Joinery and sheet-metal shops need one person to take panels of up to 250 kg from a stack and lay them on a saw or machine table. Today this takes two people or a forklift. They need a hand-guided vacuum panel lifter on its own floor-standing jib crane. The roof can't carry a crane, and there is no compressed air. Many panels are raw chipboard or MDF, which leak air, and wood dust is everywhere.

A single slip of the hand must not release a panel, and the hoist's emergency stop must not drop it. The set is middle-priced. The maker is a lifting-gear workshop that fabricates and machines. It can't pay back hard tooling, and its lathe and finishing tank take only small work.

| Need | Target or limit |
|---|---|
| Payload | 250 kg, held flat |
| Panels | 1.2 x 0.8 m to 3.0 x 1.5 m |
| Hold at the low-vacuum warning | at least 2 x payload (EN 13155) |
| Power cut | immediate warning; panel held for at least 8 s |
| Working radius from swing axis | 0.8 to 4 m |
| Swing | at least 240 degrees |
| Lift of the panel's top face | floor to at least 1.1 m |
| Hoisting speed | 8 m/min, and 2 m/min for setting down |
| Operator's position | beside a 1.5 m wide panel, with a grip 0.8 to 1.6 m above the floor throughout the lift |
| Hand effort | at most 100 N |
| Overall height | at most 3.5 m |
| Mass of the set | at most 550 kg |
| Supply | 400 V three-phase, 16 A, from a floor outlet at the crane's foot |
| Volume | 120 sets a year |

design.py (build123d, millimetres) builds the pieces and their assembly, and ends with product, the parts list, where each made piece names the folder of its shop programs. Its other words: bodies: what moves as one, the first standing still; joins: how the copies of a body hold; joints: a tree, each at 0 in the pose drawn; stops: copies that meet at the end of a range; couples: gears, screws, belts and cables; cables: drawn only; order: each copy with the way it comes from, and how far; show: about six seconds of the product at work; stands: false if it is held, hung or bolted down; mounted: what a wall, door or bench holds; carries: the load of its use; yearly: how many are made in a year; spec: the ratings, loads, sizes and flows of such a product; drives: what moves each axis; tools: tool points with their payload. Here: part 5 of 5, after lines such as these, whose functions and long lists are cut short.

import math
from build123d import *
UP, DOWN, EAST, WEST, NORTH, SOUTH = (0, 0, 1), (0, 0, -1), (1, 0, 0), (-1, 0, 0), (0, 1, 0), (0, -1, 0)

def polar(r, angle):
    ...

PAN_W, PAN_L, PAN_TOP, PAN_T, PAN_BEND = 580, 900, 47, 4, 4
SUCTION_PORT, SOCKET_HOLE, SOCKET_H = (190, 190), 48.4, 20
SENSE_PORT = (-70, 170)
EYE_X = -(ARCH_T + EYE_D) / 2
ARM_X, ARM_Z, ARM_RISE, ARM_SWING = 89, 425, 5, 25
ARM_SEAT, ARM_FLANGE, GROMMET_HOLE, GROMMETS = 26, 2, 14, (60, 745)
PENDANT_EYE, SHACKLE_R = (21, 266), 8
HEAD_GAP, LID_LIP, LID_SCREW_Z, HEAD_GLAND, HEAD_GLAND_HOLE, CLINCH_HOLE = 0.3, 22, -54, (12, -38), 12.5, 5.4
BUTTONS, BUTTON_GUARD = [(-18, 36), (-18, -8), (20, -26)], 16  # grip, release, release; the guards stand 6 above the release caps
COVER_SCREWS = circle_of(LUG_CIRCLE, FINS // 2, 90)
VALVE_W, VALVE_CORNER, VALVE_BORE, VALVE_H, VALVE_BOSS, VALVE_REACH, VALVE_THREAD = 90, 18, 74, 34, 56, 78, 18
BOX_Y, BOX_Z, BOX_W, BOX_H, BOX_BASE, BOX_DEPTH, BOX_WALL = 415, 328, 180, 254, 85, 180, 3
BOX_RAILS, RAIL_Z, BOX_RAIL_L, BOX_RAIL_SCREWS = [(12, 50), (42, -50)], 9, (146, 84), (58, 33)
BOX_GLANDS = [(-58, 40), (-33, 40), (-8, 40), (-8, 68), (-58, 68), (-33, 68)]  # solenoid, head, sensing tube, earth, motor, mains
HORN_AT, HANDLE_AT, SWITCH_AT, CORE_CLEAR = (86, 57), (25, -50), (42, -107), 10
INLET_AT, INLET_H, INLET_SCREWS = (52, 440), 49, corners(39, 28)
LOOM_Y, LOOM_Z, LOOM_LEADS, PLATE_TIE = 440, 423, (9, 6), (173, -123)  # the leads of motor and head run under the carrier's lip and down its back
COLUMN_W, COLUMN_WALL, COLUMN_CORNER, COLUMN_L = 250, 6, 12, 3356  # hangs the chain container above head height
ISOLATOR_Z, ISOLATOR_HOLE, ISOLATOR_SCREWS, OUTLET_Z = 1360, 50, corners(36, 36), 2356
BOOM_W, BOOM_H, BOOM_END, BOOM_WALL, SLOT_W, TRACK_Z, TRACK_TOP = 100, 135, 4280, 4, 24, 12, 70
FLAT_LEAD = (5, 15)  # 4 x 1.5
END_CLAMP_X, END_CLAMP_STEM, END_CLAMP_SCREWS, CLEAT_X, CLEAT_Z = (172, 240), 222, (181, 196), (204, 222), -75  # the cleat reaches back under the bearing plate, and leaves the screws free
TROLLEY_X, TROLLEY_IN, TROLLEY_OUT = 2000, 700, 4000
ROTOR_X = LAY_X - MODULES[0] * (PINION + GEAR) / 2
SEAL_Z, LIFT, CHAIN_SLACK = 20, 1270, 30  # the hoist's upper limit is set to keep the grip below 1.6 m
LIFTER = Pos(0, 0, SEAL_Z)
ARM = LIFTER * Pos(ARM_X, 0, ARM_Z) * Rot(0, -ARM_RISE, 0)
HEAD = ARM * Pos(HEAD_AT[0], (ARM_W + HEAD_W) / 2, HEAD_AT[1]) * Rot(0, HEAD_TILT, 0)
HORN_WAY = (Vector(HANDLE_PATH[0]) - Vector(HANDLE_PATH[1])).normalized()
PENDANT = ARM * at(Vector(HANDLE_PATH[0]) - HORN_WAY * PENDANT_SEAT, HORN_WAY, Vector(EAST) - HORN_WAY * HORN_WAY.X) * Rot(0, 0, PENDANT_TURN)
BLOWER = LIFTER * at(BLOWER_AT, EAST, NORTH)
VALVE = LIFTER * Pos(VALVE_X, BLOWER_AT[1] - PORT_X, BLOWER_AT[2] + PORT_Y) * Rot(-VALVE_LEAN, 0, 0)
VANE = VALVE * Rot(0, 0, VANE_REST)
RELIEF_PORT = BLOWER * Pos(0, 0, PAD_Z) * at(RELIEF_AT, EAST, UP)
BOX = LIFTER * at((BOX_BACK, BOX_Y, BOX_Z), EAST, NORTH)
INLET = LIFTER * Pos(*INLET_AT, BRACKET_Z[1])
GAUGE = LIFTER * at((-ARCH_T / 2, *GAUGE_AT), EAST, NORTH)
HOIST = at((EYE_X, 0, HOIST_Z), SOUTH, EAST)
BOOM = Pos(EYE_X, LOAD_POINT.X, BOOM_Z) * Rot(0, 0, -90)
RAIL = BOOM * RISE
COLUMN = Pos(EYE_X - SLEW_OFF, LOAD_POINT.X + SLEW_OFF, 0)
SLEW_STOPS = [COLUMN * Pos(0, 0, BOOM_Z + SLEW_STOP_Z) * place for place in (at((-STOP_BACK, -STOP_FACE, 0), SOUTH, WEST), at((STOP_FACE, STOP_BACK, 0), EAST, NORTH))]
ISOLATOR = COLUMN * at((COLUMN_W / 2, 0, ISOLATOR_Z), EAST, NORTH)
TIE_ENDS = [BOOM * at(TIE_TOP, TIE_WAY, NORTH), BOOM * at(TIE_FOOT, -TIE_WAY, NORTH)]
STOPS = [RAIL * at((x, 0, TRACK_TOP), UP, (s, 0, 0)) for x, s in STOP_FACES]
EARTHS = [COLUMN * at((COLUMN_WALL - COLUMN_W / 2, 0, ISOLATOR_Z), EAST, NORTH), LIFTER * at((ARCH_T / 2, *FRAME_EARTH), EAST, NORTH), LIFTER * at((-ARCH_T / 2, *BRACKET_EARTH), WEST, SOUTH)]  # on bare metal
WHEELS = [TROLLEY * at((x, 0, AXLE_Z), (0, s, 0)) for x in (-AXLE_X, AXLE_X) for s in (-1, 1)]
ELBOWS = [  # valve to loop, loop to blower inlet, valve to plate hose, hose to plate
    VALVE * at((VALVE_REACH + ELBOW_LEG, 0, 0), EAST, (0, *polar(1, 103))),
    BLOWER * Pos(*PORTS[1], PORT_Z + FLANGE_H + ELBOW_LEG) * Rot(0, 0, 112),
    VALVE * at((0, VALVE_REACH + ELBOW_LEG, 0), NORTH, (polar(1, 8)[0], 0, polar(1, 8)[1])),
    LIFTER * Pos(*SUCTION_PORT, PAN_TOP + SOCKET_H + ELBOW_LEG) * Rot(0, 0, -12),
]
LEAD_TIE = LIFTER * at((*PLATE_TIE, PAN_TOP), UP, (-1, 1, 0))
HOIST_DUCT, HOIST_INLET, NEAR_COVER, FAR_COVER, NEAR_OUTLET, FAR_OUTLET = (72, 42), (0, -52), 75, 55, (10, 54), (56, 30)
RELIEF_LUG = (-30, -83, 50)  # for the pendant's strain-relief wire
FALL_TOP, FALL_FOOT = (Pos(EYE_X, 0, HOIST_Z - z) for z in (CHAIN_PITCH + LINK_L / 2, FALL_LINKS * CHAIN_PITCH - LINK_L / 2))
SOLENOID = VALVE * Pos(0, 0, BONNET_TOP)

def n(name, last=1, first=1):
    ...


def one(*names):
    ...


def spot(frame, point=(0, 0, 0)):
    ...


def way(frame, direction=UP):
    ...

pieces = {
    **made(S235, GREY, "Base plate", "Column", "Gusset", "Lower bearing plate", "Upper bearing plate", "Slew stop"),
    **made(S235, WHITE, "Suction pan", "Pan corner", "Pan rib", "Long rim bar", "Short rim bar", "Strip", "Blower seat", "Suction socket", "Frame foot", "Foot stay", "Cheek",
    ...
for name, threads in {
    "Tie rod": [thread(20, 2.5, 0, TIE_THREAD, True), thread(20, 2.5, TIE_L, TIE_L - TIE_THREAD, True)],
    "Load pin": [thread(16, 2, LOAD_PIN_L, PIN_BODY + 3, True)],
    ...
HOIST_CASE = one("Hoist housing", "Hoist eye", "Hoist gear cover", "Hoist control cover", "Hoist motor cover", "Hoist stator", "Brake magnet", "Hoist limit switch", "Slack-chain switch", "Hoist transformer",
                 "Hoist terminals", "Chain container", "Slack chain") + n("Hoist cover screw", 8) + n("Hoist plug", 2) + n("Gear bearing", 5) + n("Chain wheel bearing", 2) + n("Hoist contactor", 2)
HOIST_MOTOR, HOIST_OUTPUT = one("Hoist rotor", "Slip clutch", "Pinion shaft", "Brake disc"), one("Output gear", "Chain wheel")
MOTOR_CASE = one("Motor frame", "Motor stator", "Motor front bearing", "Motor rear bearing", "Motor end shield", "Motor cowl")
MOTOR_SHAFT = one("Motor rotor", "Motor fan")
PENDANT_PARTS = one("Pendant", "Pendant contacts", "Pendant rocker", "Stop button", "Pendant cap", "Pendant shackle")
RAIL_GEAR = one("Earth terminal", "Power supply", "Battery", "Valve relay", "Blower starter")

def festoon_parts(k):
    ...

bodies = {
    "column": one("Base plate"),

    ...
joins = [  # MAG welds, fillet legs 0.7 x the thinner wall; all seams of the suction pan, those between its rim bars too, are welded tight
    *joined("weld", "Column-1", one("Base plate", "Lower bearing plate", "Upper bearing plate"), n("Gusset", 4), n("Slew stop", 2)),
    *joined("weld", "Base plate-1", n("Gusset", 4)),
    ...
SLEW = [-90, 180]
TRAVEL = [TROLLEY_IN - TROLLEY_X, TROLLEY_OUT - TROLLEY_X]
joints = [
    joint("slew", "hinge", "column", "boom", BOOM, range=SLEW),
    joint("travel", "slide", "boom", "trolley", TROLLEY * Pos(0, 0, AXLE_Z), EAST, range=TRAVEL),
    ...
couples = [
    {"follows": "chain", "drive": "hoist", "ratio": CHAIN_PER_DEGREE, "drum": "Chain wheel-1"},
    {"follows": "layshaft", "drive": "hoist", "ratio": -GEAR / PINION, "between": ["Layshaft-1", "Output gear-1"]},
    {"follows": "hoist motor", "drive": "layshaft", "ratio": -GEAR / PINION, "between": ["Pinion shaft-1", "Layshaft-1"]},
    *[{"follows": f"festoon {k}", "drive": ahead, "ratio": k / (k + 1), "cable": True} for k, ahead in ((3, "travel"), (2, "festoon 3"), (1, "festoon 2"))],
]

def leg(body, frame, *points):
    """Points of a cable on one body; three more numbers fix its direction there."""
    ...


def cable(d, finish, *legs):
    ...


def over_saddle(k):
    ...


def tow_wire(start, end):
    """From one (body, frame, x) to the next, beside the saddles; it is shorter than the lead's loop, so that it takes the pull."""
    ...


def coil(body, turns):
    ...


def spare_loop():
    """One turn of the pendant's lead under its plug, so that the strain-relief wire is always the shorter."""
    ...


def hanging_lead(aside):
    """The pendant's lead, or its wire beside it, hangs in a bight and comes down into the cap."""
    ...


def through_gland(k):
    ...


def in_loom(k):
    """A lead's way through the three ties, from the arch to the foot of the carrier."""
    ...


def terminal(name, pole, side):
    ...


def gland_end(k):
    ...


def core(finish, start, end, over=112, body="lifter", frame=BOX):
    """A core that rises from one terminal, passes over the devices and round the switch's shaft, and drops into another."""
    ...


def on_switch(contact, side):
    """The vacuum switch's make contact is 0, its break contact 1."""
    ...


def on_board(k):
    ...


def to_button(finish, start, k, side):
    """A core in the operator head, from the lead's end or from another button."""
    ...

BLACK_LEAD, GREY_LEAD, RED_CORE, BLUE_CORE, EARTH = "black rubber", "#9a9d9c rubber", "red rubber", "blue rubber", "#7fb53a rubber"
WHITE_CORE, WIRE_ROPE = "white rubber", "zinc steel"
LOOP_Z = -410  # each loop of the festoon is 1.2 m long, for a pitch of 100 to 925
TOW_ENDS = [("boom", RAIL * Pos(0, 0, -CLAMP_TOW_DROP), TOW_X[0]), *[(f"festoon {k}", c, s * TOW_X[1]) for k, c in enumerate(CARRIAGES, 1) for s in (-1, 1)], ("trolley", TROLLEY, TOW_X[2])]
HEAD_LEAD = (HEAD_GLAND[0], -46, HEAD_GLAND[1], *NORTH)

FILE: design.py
# 400 V, three phases and earth, from a floor outlet that the building fuses at 16 A: isolator, flat festoon (4 x 1.5), hoist terminals, coiled lead (7 x 1.5), inlet, terminal block.
#   Hoist motor 1.8 A by the main and reversing contactors; the brake's rectifier hangs on the motor's terminals.
#   The lifter branches off ahead of the main contactor, so a stop keeps the vacuum. Its motor switch feeds the power supply and the starter.
#   Blower 3.4 A (7 x 1). The flywheel runs up in about 12 s at 22 A, which the starter's class 30 relay should let pass; the motor's thermal switch is in series with the starter's coil.
#   Earth: column, arch and inlet bracket each by a screw of its own; hoist, motor and power supply by their leads.
# 42 V, 0.5 A, hoist transformer: pendant lead; stop button to the main contactor, rocker and limit switch to the reversing contactor.
# 24 V, 2.5 A, power supply: warning board, valve relay and, through its second contact, the solenoid (1 A).
#   The hoist's slack-chain switch has two damped contacts, on three cores of the coiled lead: "landed" closes under 0.5 kN of chain pull, "empty" under 1.54. The lifter weighs 1.35.
#   The relay is set through both release buttons and "landed" in series, so nothing is released in the air.
#   It holds itself only through "empty" and the vacuum switch's break contact in series: it falls back to grip if the vacuum stays, or if a load comes on the chain.
#   The grip button, a broken core and a loss of supply drop it too.
#   The warning loop carries 10 mA through the starter's auxiliary contact and the vacuum switch's make contact, closed above 110 mbar (5 kN of hold).
# 12 V, 0.1 A, battery, charged by the warning board: horn, while "empty" is open and that loop carries no current: low vacuum, no mains, starter tripped, fuse blown or a wire off.
#   It is armed from the battery through the motor switch's auxiliary contact, and stays so for two minutes after switching off. The empty lifter is silent.
cables = [
    cable(10, "zinc steel", leg("hoist case", FALL_TOP, (0, 0, 0, *DOWN)), leg("hook block", FALL_FOOT, (0, 0, 0, *DOWN))),  # the load chain's fall
    cable(11, BLACK_LEAD, leg("column", COLUMN, (0, 0, 0, *UP), (0, 0, ISOLATOR_Z - 90, *UP), (63, 0, ISOLATOR_Z - 12, *EAST))),
    cable(FLAT_LEAD[0], BLACK_LEAD, leg("column", COLUMN, (63, 0, ISOLATOR_Z + 12, *WEST), (0, 0, ISOLATOR_Z + 90, *UP), (0, 0, OUTLET_Z - 110, *UP), (110, 0, OUTLET_Z, *EAST), (160, 0, OUTLET_Z, *EAST), (250, -40, OUTLET_Z - 130, *DOWN)),
          leg("boom", RAIL, (90, 0, -520), (150, 0, CLEAT_Z - 40), (CLEAT_X[0] - 2, 0, CLEAT_Z, *EAST), (CLEAT_X[1] + 1, 0, CLEAT_Z, *EAST), (END_CLAMP_X[1] + 3, 0, CLEAT_Z - 22, *DOWN), (END_CLAMP_X[1] + 6, 0, LOOP_Z, 0.1, 0, -1)),
          over_saddle(1), over_saddle(2), over_saddle(3), leg("hoist case", HOIST, (200, -250, HOIST_INLET[1] - 50, *NORTH), (190, -60, HOIST_INLET[1] - 10, *NORTH), (130, *HOIST_INLET, *WEST), (82, *HOIST_INLET, *WEST))),
    cable(9, BLACK_LEAD, leg("hoist case", HOIST, (FAR_OUTLET[0], -60, -85 - FAR_OUTLET[1], *SOUTH), (FAR_OUTLET[0], -170, -85 - FAR_OUTLET[1], *SOUTH)), leg("hoist case", Pos(), (80, 105, 2206, *DOWN), (80, 105, 1900, *DOWN)),
          coil("hoist case", (0, 13)), coil("lifter", (13, 26)), leg("lifter", INLET, (25, -285, 140, *DOWN), (0, -220, INLET_H, *NORTH), (0, -166, INLET_H, *NORTH))),
    cable(9, BLACK_LEAD, leg("hoist case", HOIST, (NEAR_OUTLET[0] - 10, -8, 108, *UP), (NEAR_OUTLET[0] - 6, -26, 124, *SOUTH), (NEAR_OUTLET[0], -56, 65 + NEAR_OUTLET[1], *SOUTH), (NEAR_OUTLET[0], -170, 65 + NEAR_OUTLET[1], *SOUTH)),
          spare_loop(), hanging_lead(0), leg("arm", PENDANT, (0, 0, 325, *DOWN), (0, 0, 156, *DOWN))),
    *[tow_wire(*TOW_ENDS[k:k + 2]) for k in range(0, len(TOW_ENDS), 2)],
    cable(2, WIRE_ROPE, leg("hoist case", HOIST, (*RELIEF_LUG, *UP), (RELIEF_LUG[0] + 6, -130, 85, *SOUTH)), hanging_lead(6),
          leg("arm", PENDANT, (PENDANT_EYE[0], 0, 330, *DOWN), (PENDANT_EYE[0], 0, PENDANT_EYE[1] + 2 * SHACKLE_R + 1.5, *DOWN))),  # the pendant's strain relief, 2.5 m: the lowered arm needs 2.3
    cable(9, GREY_LEAD, leg("lifter", INLET, (0, 42, INLET_H, *NORTH)), leg("lifter", LIFTER, (20, 545, 530), (-10, 548, 420, *DOWN), (-10, 535, 220), (45, 440, 105)), through_gland(5)),
    cable(9, GREY_LEAD, leg("lifter", BLOWER * Rot(0, 0, 20), (88, -54, 109, *SOUTH)), leg("lifter", LIFTER, (-56, 92, 208, *NORTH), (-42, 134, 255, *UP), (-30, 140, 370)), in_loom(0), leg("lifter", LIFTER, (-20, LOOM_Y, 170, *DOWN), (22, 398, 110, 1, -1, 0)), through_gland(4)),
    cable(6, GREY_LEAD, leg("lifter", SOLENOID, (0, -50, 6, *DOWN)), leg("lifter", VALVE, (-28, -58, 34), (-42, -54, -30)), leg("lifter", LEAD_TIE, (0, 0, 7, *EAST)), leg("lifter", LIFTER, (125, -50, 54), (90, 110, 56), (75, 270, 62)), through_gland(0)),
    cable(6, GREY_LEAD, leg("arm", HEAD, (*HEAD_LEAD[:3], *SOUTH), (HEAD_GLAND[0], -95, HEAD_GLAND[1], *SOUTH)),
          leg("arm", ARM, (815, -22, -72), (GROMMETS[1], 0, -36, *UP), (GROMMETS[1], 0, -18, *UP), (GROMMETS[1] - 28, 0, 10, *WEST), (GROMMETS[0] + 28, 0, 10, *WEST), (GROMMETS[0], 0, -18, *DOWN), (GROMMETS[0], 0, -40, *DOWN)),
          leg("lifter", LIFTER, (115, 25, 335), (55, 75, 345), (0, 92, 325, *WEST), (-38, 128, 365)), in_loom(1), leg("lifter", LIFTER, (-28, LOOM_Y, 170, *DOWN), (4, 411, 126, 1, -1, 0)), through_gland(1)),
    cable(6, "#cbbf9a rubber", leg("lifter", LIFTER, (*SENSE_PORT, PAN_TOP + 14, *UP), (-45, 160, 200), (-32, 215, 320)), leg("lifter", GAUGE, (-4, -22, -20, *NORTH))),
    cable(6, "#cbbf9a rubber", leg("lifter", GAUGE, (4, -22, -20, *SOUTH)), leg("lifter", LIFTER, (-26, 330, 215), (-5, 385, 140)), through_gland(2)[:1],
          leg("lifter", BOX, (BOX_GLANDS[2][0], -116, BOX_GLANDS[2][1], *NORTH), (-6, -96, 66, *UP), (16, -102, 92, *EAST), (*SWITCH_AT, RAIL_Z + 54, *DOWN))),
    cable(4, EARTH, leg("column", COLUMN, (63, 10, ISOLATOR_Z, *WEST), (-60, 0, ISOLATOR_Z - 70, *WEST)), leg("column", EARTHS[0], (0, -42, 6), (0, -20, 2.5, *NORTH))),
    cable(4, EARTH, leg("lifter", INLET, (5, 42, INLET_H, *NORTH)), leg("lifter", LIFTER, (15, 530, 550), (-26, 522, 490, *DOWN), (-20, 507, 455)), leg("lifter", EARTHS[2], (0, -20, 2.5, *NORTH))),
    cable(6, EARTH, leg("lifter", EARTHS[1], (0, -20, 3.2, *SOUTH), (12, -60, 10)), leg("lifter", LIFTER, (55, 350, 112)), through_gland(3)),
    *[core(colour, gland_end(5), terminal("terminals", k, -1), 122 + 3 * k) for k, colour in enumerate(("brown rubber", BLACK_LEAD, GREY_LEAD, EARTH, WHITE_CORE, WHITE_CORE))],  # phases, earth, "landed", "empty"
    core(BLUE_CORE, gland_end(5), on_board(9), 140), core(WHITE_CORE, terminal("terminals", 5, 1), on_board(8), 136),
    *[core(BLACK_LEAD, terminal("terminals", k, 1), terminal("switch", k, 1), 116) for k in range(3)],
    *[core(BLACK_LEAD, terminal("switch", k, -1), terminal("starter", k, 1), 150 + 3 * k) for k in range(3)],
    *[core(BLACK_LEAD, gland_end(4), terminal("starter", k, -1), 116 + 3 * k) for k in range(3)],
    core(BLACK_LEAD, terminal("starter", 0, 1), terminal("starter", 3, 1)), *[core(GREY_LEAD, gland_end(4), end, 160) for end in (terminal("starter", 3, -1), terminal("starter", 1, 1))],  # coil and thermal switch
    *[core(BLACK_LEAD, terminal("switch", k, -1), terminal("supply", k, 1), 142) for k in range(2)],
    *[core(EARTH, start, terminal("terminals", 3, 1), 146) for start in (gland_end(3), gland_end(4), terminal("earth", 0, -1))], core(EARTH, terminal("supply", 2, 1), terminal("earth", 0, 1)),
    *[core(colour, terminal(name, k, -1), on_board(first + k)) for name, first in (("supply", 0), ("battery", 2)) for k, colour in enumerate((RED_CORE, BLUE_CORE))],
    *[core(RED_CORE, on_board(4 + k), terminal("switch", 3, side), 128) for k, side in enumerate((1, -1))],
    core(GREY_LEAD, on_board(6), terminal("starter", 4, 1), 124), core(GREY_LEAD, terminal("starter", 4, -1), on_switch(0, 1), 124), core(GREY_LEAD, on_switch(0, -1), on_board(7), 124),  # warning loop
    *[core(GREY_LEAD, (22 - BOX_W / 2, HORN_AT[0] + dy, HORN_AT[1] + 9), on_board(10 + k)) for k, dy in enumerate((-4, 4))],
    core(RED_CORE, terminal("supply", 2, -1), terminal("relay", 2, 1), 118), core(RED_CORE, gland_end(0), terminal("relay", 2, -1), 120), core(BLUE_CORE, gland_end(0), terminal("supply", 1, -1), 120),  # solenoid
    *[core(colour, gland_end(1), end, 120) for colour, end in (  # to the grip button and back to the coil; from the coil to the release buttons and on to "landed"
        (RED_CORE, terminal("supply", 2, -1)), (BLACK_LEAD, terminal("relay", 0, 1)), (GREY_LEAD, terminal("relay", 0, -1)), (WHITE_CORE, terminal("terminals", 4, 1)))],
    core(GREY_LEAD, terminal("relay", 0, -1), terminal("relay", 1, 1)), core(GREY_LEAD, terminal("relay", 1, -1), on_switch(1, -1), 132), core(WHITE_CORE, on_switch(1, 1), terminal("terminals", 5, 1), 132),  # hold
    to_button(GREY_LEAD, HEAD_LEAD, 1, 1), to_button(GREY_LEAD, (BUTTONS[1][0] - 4, BUTTONS[1][1], -30, *DOWN), 2, -1), to_button(WHITE_CORE, HEAD_LEAD, 2, 1),
    to_button(RED_CORE, HEAD_LEAD, 0, -1), to_button(BLACK_LEAD, HEAD_LEAD, 0, 1),
    *[cable(2.5, GREY_LEAD, leg("hoist case", HOIST, (FAR_OUTLET[0], -60, -85 - FAR_OUTLET[1], *NORTH), (x + 16, 10, -110), (x, 33, -75, *UP), (x, 33, -51, *UP))) for x in (5, 14, 23)],
    cable(5, BLACK_LEAD, leg("hoist case", HOIST, (82, *HOIST_INLET, *WEST), (64, 20, -62), (*HOIST_DUCT, -28, *UP), (*HOIST_DUCT, 96, *UP), (52, 50, 120), (37, 55, 98, *DOWN))),
    cable(5, BLACK_LEAD, leg("hoist case", HOIST, (FAR_OUTLET[0], -60, -85 - FAR_OUTLET[1], *NORTH), (66, 10, -105), (HOIST_DUCT[0] + 2, HOIST_DUCT[1] - 4, -60, *UP), (HOIST_DUCT[0] + 2, HOIST_DUCT[1] - 4, 96, *UP), (58, 26, 120), (46, 17, 98, *DOWN))),
    *[core(colour, start, end, 128, "hoist case", HOIST) for colour, start, end in (
        (BLACK_LEAD, (28, 17, 98), (42, -5, 108)), (BLACK_LEAD, (33, -47, 108), (3, -47, 108)), (RED_CORE, (28, 55, 98), (3, 57, 112)), (RED_CORE, (-6, 13, 112), (-15, -5, 108)), (GREY_LEAD, (-24, -47, 108), (ROTOR_X + 20, -20, 102)))],
]


def put(copies, frame=Pos(), direction=UP, travel=60, **more):
    return {"put": [copies] if isinstance(copies, str) else copies, "from": way(frame, direction), "travel": travel, **more}


def reach_in(copies, frame, *moves):
    return {"put": copies, "path": [[v * length for v in way(frame, direction)] for direction, length in moves]}


def group(name, first, *steps):
    return {"group": name, "steps": [{"put": [first] if isinstance(first, str) else first}, *steps]}


def both(name, frame, direction, travel=60, first=1):
    """A pair of copies, which come from opposite sides."""
    return [put(f"{name}-{first + k}", frame, Vector(direction) * s, travel) for k, s in enumerate((1, -1))]


order = [
    group("skirt", "Long skirt-1", put(n("Short skirt", 2), direction=DOWN), put("Long skirt-2", direction=EAST)),
    group("plate", "Suction pan-1",
          put(n("Pan corner", 4), direction=DOWN), put(n("Pan rib", 4), direction=DOWN), put(n("Long rim bar", 2), direction=DOWN), put(n("Short rim bar", 2), direction=DOWN),
          put("Strip-1"), put("Blower seat-1"), put("Suction socket-1"), put("Dust filter-1", direction=DOWN), put("Sensing nipple-1"), put("@skirt", direction=DOWN),
          put(n("Long clamp bar", 2), direction=DOWN), put(n("Short clamp bar", 2), direction=DOWN), put(n("Seal screw", 20), direction=DOWN), put(n("Rib pad", 4), direction=DOWN)),
    group("frame", "Arch-1",
          put(n("Frame foot", 2), direction=DOWN), put(["Foot stay-1", "Foot stay-3"], direction=WEST), put(["Foot stay-2", "Foot stay-4"], direction=EAST),
          put(n("Cheek", 2), direction=EAST), put("Lifting eye-1", direction=WEST)),
    group("vane", "Valve spindle-1", put("Valve vane-1", VANE, NORTH), put(n("Vane screw", 2), VANE, NORTH)),
    group("valve cover", "Valve cover-1", put("Valve bush-1", VALVE), put("Valve O-ring-1", VALVE)),
    group("bonnet", "Valve bonnet-1", put("Valve bush-2", VALVE, DOWN), put("Valve O-ring-2", VALVE, DOWN), put(one("Solenoid", "Solenoid armature", "Solenoid plug"), VALVE), put(n("Solenoid screw", 2), VALVE, DOWN)),
    group("valve", "Valve body-1",
          *both("Valve pin", VALVE, DOWN), put("@valve cover", VALVE, DOWN), put(n("Valve screw", 4), VALVE, DOWN), put("@vane", VALVE, travel=90), put("@bonnet", VALVE), put(n("Valve screw", 8, 5), VALVE, travel=100),
          put(one("Vent base", "Vent filter", "Vent cap"), VALVE, SOUTH), put("Hose elbow-1", VALVE, EAST), put("Hose elbow-3", VALVE, NORTH)),
    group("blower", "Blower casing-1",
          put("Shaft seal-1", BLOWER), put(MOTOR_CASE + MOTOR_SHAFT, BLOWER, travel=130), put(n("Motor screw", 4), BLOWER, DOWN), put("Impeller collar-1", BLOWER, DOWN), put("Impeller shim-1", BLOWER, DOWN), put("Shaft key-1", BLOWER, EAST, 10),
          put("Impeller-1", BLOWER, DOWN), put("Flywheel-1", BLOWER, DOWN), put("Pressure plate-1", BLOWER, DOWN), put("Impeller screw-1", BLOWER, DOWN), put(n("Balancing screw", 2), BLOWER, DOWN),
          put("Blower cover-1", BLOWER, DOWN, 80), put(n("Blower cover screw", len(COVER_SCREWS)), BLOWER, DOWN, 90), put(n("Silencer stud", 4), BLOWER), put("Silencer housing-1", BLOWER, travel=240), put(one("Silencer foam", "Inlet foam"), BLOWER, travel=220),
          put("End plate-1", BLOWER), put(n("Silencer nut", 4), BLOWER), put(n("Port flange", 2), BLOWER), put(n("Flange screw", 6), BLOWER),
          put("Hose elbow-2", BLOWER), put("Pipe nipple-1", BLOWER), put("@valve", BLOWER)),  # screwed on at the bench, where it can turn; it comes off again with its port flange
    group("lid", "Control box lid-1", put(one("Switch collar", "Switch knob"), BOX), put("Panel nut-5", BOX, DOWN, 100)),
    group("bracket", "Inlet bracket-1", put("Earth lug-3", direction=WEST), put("Earth bolt-1", direction=WEST), put("Earth nut-1", direction=EAST)),
    group("head cover", "Head cover-1", *both("Clinch nut", HEAD, EAST, 10)),
    group("arm", "Arm-1",
          put(n("Arm heel", 2), ARM, WEST, 80), put("Arm cap-1", ARM, EAST), put("Handle-1", ARM, EAST), put("Operator head-1", ARM, (0, 0, -1), 120), *both("Arm bush", ARM, SOUTH), put("Arm sleeve-1", ARM, SOUTH), *both("Friction washer", ARM, SOUTH), put(n("Grommet", 2), ARM, DOWN),
          put(one("Grip button") + n("Push button", 2), HEAD), put(n("Panel nut", 3), HEAD, DOWN, 80), put("Head gland-1", HEAD, SOUTH), reach_in(["Gland nut-1"], HEAD, (NORTH, 12), (DOWN, 60)),
          put("@head cover", HEAD, DOWN), *both("Head screw", HEAD, WEST, 20), put("Handle plug-1", ARM, (HORN_WAY.X, -HORN_WAY.Y, HORN_WAY.Z)), put(PENDANT_PARTS, PENDANT, travel=120), put("Pendant screw-1", PENDANT, EAST)),
    group("lifter", "@plate",
          put("Hose elbow-4"), put("@blower", travel=100), put(n("Blower washer", 4), travel=8), put(n("Blower bolt", 4), travel=20), put(one("Relief valve", "Relief filter"), RELIEF_PORT, travel=30),
          put("@frame", travel=420), put(n("Foot washer", 4)), put(n("Foot bolt", 4)),
          *[put(f"Hose clip-{k}", e, EAST, 35) for k, e in enumerate(ELBOWS, 1)], {"put": ["Loop hose-1"], "in_place": "threaded"}, {"put": ["Plate hose-1"], "in_place": "threaded"},
          put("Earth lug-2", direction=EAST), put("Earth screw-2", direction=EAST), put("Box carrier-1", direction=WEST), put(n("Carrier bolt", 2), direction=WEST),
          put("@bracket", BOX), put("Control box-1", BOX, travel=130), put(n("Sealing washer", 4), BOX, travel=100), put(n("Box screw", 4), BOX, travel=110), put(n("Box nut", 4), BOX, DOWN),
          put("Horn-1", BOX, WEST, 35), reach_in(["Panel nut-4"], BOX, (EAST, 30), (UP, 60)), put(n("Signal gland", 4) + n("Power gland", 2), BOX, SOUTH, 30),
          *[reach_in(n("Box gland nut", last, last - 2), BOX, (NORTH, 10), (UP, 70)) for last in (3, 6)], put(one("Upper DIN rail", "Lower DIN rail"), BOX, travel=100), put(n("DIN rail screw", 4), BOX, travel=100),
          put("Warning board-1", BOX, travel=100), put(n("Board screw", 4), BOX, travel=100), put("Vacuum switch-1", BOX, travel=100), put(n("Switch screw", 2), BOX, travel=100),
          put(RAIL_GEAR + one("Terminal block"), BOX, travel=100), put(one("Motor switch", "Motor switch shaft"), BOX, travel=100),
          put(n("Loom tie", 3), direction=WEST), put("Lead tie-1", travel=20), put("@lid", BOX, travel=120), put(n("Lid screw", 4), BOX, travel=120),
          put(one("Vacuum gauge", "Gauge dial"), GAUGE), put("Gauge tee-1", GAUGE, DOWN), put("Power inlet-1"), put(n("Inlet screw", 4), travel=100), put(n("Inlet nut", 4), direction=DOWN, travel=20), put(one("Power connector", "Connector nut"), direction=SOUTH),
          put("@arm", ARM, EAST, 140), put("Arm sleeve-2"), put(n("Arm washer", 2), direction=SOUTH), put(one("Arm bolt", "Arm stop bolt"), direction=SOUTH, travel=120), put("Disc spring-1", direction=NORTH),
          put(n("Arm washer", 4, 3), direction=NORTH), put(n("Arm nut", 2), direction=NORTH)),
    group("tie", "Tie rod-1", *[put(f"{name}-{k}", end, DOWN) for k, end in enumerate(TIE_ENDS, 1) for name in ("Tie nut", "Rod eye")]),

    group("boom", "Upright-1",
          put("Lower pivot block-1", direction=DOWN), put("Upper pivot block-1"), put(n("Block screw", 4), direction=DOWN), put(n("Block screw", 8, 5)), *both("Pivot bush", BOOM, DOWN),
          put("Boom rail-1", BOOM, EAST), put(n("Rail screw", 2), RAIL, WEST, 140), put("Tie shoe-1", RAIL), put("Shoe dowel-1", RAIL, travel=70), put(n("Shoe washer", 6), RAIL), put(n("Shoe screw", 6), RAIL, travel=90),
          put("@tie", travel=100), put(n("Clevis pin", 2), BOOM, NORTH, 120), put(n("Clevis clip", 2)), put(n("Clevis clip", 4, 3), RAIL)),
    *[group(f"stop {k}", f"Stop block-{k}", put(f"Buffer-{k}", stop, WEST)) for k, stop in enumerate(STOPS, 1)],
    *[group(f"roller {k}", f"Roller-{k}", put([f"Roller inner ring-{k}", f"Roller outer ring-{k}"], w)) for k, w in enumerate(WHEELS, 1)],
    group("trolley", "Trolley plate-1",
          put(n("Axle", 2), BOOM, NORTH), *[step for k, w in enumerate(WHEELS, 1) for step in (put(f"Axle spacer-{k}", w), put(f"@roller {k}", w))],
          *[put(f"Axle clip-{k}", w, travel=20) for k, w in enumerate(WHEELS, 1)],
          put(n("Hanger washer", 2), BOOM, SOUTH), put(n("Hanger washer", 4, 3), BOOM, NORTH), *both("Hanger", BOOM, SOUTH), put(n("Hanger bolt", 2), BOOM, SOUTH), put(n("Hanger nut", 2), BOOM, NORTH)),
    {"put": ["Base plate-1"]}, put("Column-1"), *[put(f"Gusset-{k}", COLUMN, (*polar(1, 90 * k - 45), 0)) for k in (1, 2, 3, 4)],
    put("Lower bearing plate-1", travel=800), put("Upper bearing plate-1"),
    *[step for k, stop in enumerate(SLEW_STOPS, 1) for step in (put(f"Slew stop-{k}", stop, EAST), put(f"Slew buffer-{k}", stop))],
    put("Earth lug-1", ISOLATOR, travel=COLUMN_W + 20), put("Earth screw-1", ISOLATOR, travel=COLUMN_W + 20),
    put(one("Isolator", "Isolator collar", "Isolator knob"), ISOLATOR, travel=80), put(n("Isolator screw", 4), ISOLATOR), put("Column gland-1", ISOLATOR),
    put("@boom", BOOM, EAST, 200), put("Pivot pin-1", direction=DOWN), put("Pivot pin-2"), put(n("Pin screw", 3), direction=DOWN), put(n("Pin screw", 6, 4)), *both("Grease nipple", COLUMN, DOWN),
    put("End clamp-1", RAIL, DOWN, 90), put(n("Stop screw", 6, 5), RAIL, DOWN, 100),
    put("@stop 1", RAIL, DOWN, 90), put(n("Stop screw", 2), RAIL, DOWN, 100), *[put(festoon_parts(k), RAIL, EAST, BOOM_END) for k in (1, 2, 3)],
    put("@trolley", RAIL, EAST, BOOM_END - TROLLEY_X + 200), put("@stop 2", RAIL, DOWN, 90), put(n("Stop screw", 4, 3), RAIL, DOWN, 100),
    put("Rail cap-1", RAIL, EAST), put(n("Cap bolt", 2), RAIL, EAST),
    put(HOIST_CASE + HOIST_MOTOR + HOIST_OUTPUT + one("Layshaft", "Load chain", "Hook block", "Hook bearing", "Hook", "Hook latch"), direction=DOWN, travel=120), put("Load pin-1", BOOM, SOUTH), put("Load pin washer-1", BOOM, NORTH), put("Lock nut M16-1", BOOM, NORTH),
    {"put": ["@lifter"], "path": [[4, 0, 16], [24, 0, 22], [80, 0, 0]]},
]

product = {
    "name": "Vacuum panel lifter, 250 kg, with chain hoist and column jib crane",
    "yearly": 120,
    "pieces": pieces,
    "bodies": bodies,
    "joins": joins,
    "joints": joints,
    "couples": couples,
    "stops": [
        *[{"joint": "slew", "at": angle, "between": ["Boom rail-1", f"Slew buffer-{k}"]} for k, angle in enumerate(SLEW, 1)],
        *[{"joint": "travel", "at": t, "between": ["Trolley plate-1", f"Buffer-{k}"]} for k, t in enumerate(TRAVEL, 1)],
        {"joint": "arm", "at": -ARM_SWING, "between": ["Arm heel-1", "Arm sleeve-2"]}, {"joint": "arm", "at": ARM_SWING, "between": ["Arm-1", "Arm sleeve-2"]},
    ],
    "drives": [
        {"joint": "hoist", "by": ["Hoist stator-1", "Hoist rotor-1"], "rated": 76, "peak": 95, "speed": 390, "brake": True},  # 3.9 kN at 8 m/min; the clutch slips at 125%
        {"joint": "blower", "by": ["Motor stator-1", "Motor rotor-1"], "rated": 5, "peak": 12, "speed": 17100},
        {"joint": "valve", "by": ["Solenoid-1", "Solenoid armature-1"], "rated": 0.6, "peak": 0.8, "speed": 300},
    ],
    "tools": [{"on": "Suction pan-1", "at": [EYE_X, 0, SEAL_Z], "payload_kg": 250}],
    "carries": [{"on": ["Suction pan-1"], "newtons": 2450}],
    "cables": cables,
    "order": order,
    "show": [
        {"move": {"isolator": 90, "motor switch": 90}, "seconds": 0.3},
        {"move": {"blower": 1440, "arm": ARM_SWING}, "seconds": 0.7},
        {"move": {"hoist": -1850, "arm": -10}, "seconds": 1.4},
        {"move": {"slew": 60, "travel": 900, "swivel": -45}, "seconds": 2},
        {"move": {"hoist": 0, "arm": ARM_SWING}, "seconds": 1.4},
        {"move": {"valve": 90}, "seconds": 0.4},
    ],
    "stands": False,
    "mounted": ["Base plate-1"],
    "spec": {
        "grams": 525000,
        "volts": 400, "watts": 2200,
        "flows": [{"of": "air", "bar": 0.15, "in": spot(LIFTER, (*SUCTION_PORT, PAN_TOP)), "out": spot(VALVE, (0, -VALVE_REACH, 0)), "open": {"valve": 0}, "bore": 25}],
        "loads": [{"on": "Handle-1", "newtons": 150, "way": [0, 1, 0]}, {"on": "Handle-1", "newtons": 400, "way": [0, 0, -1]}],
        "mates": [["Suction socket-1", "G1 1/4"], ["Valve body-1", "G1 1/4"]],
    },
}
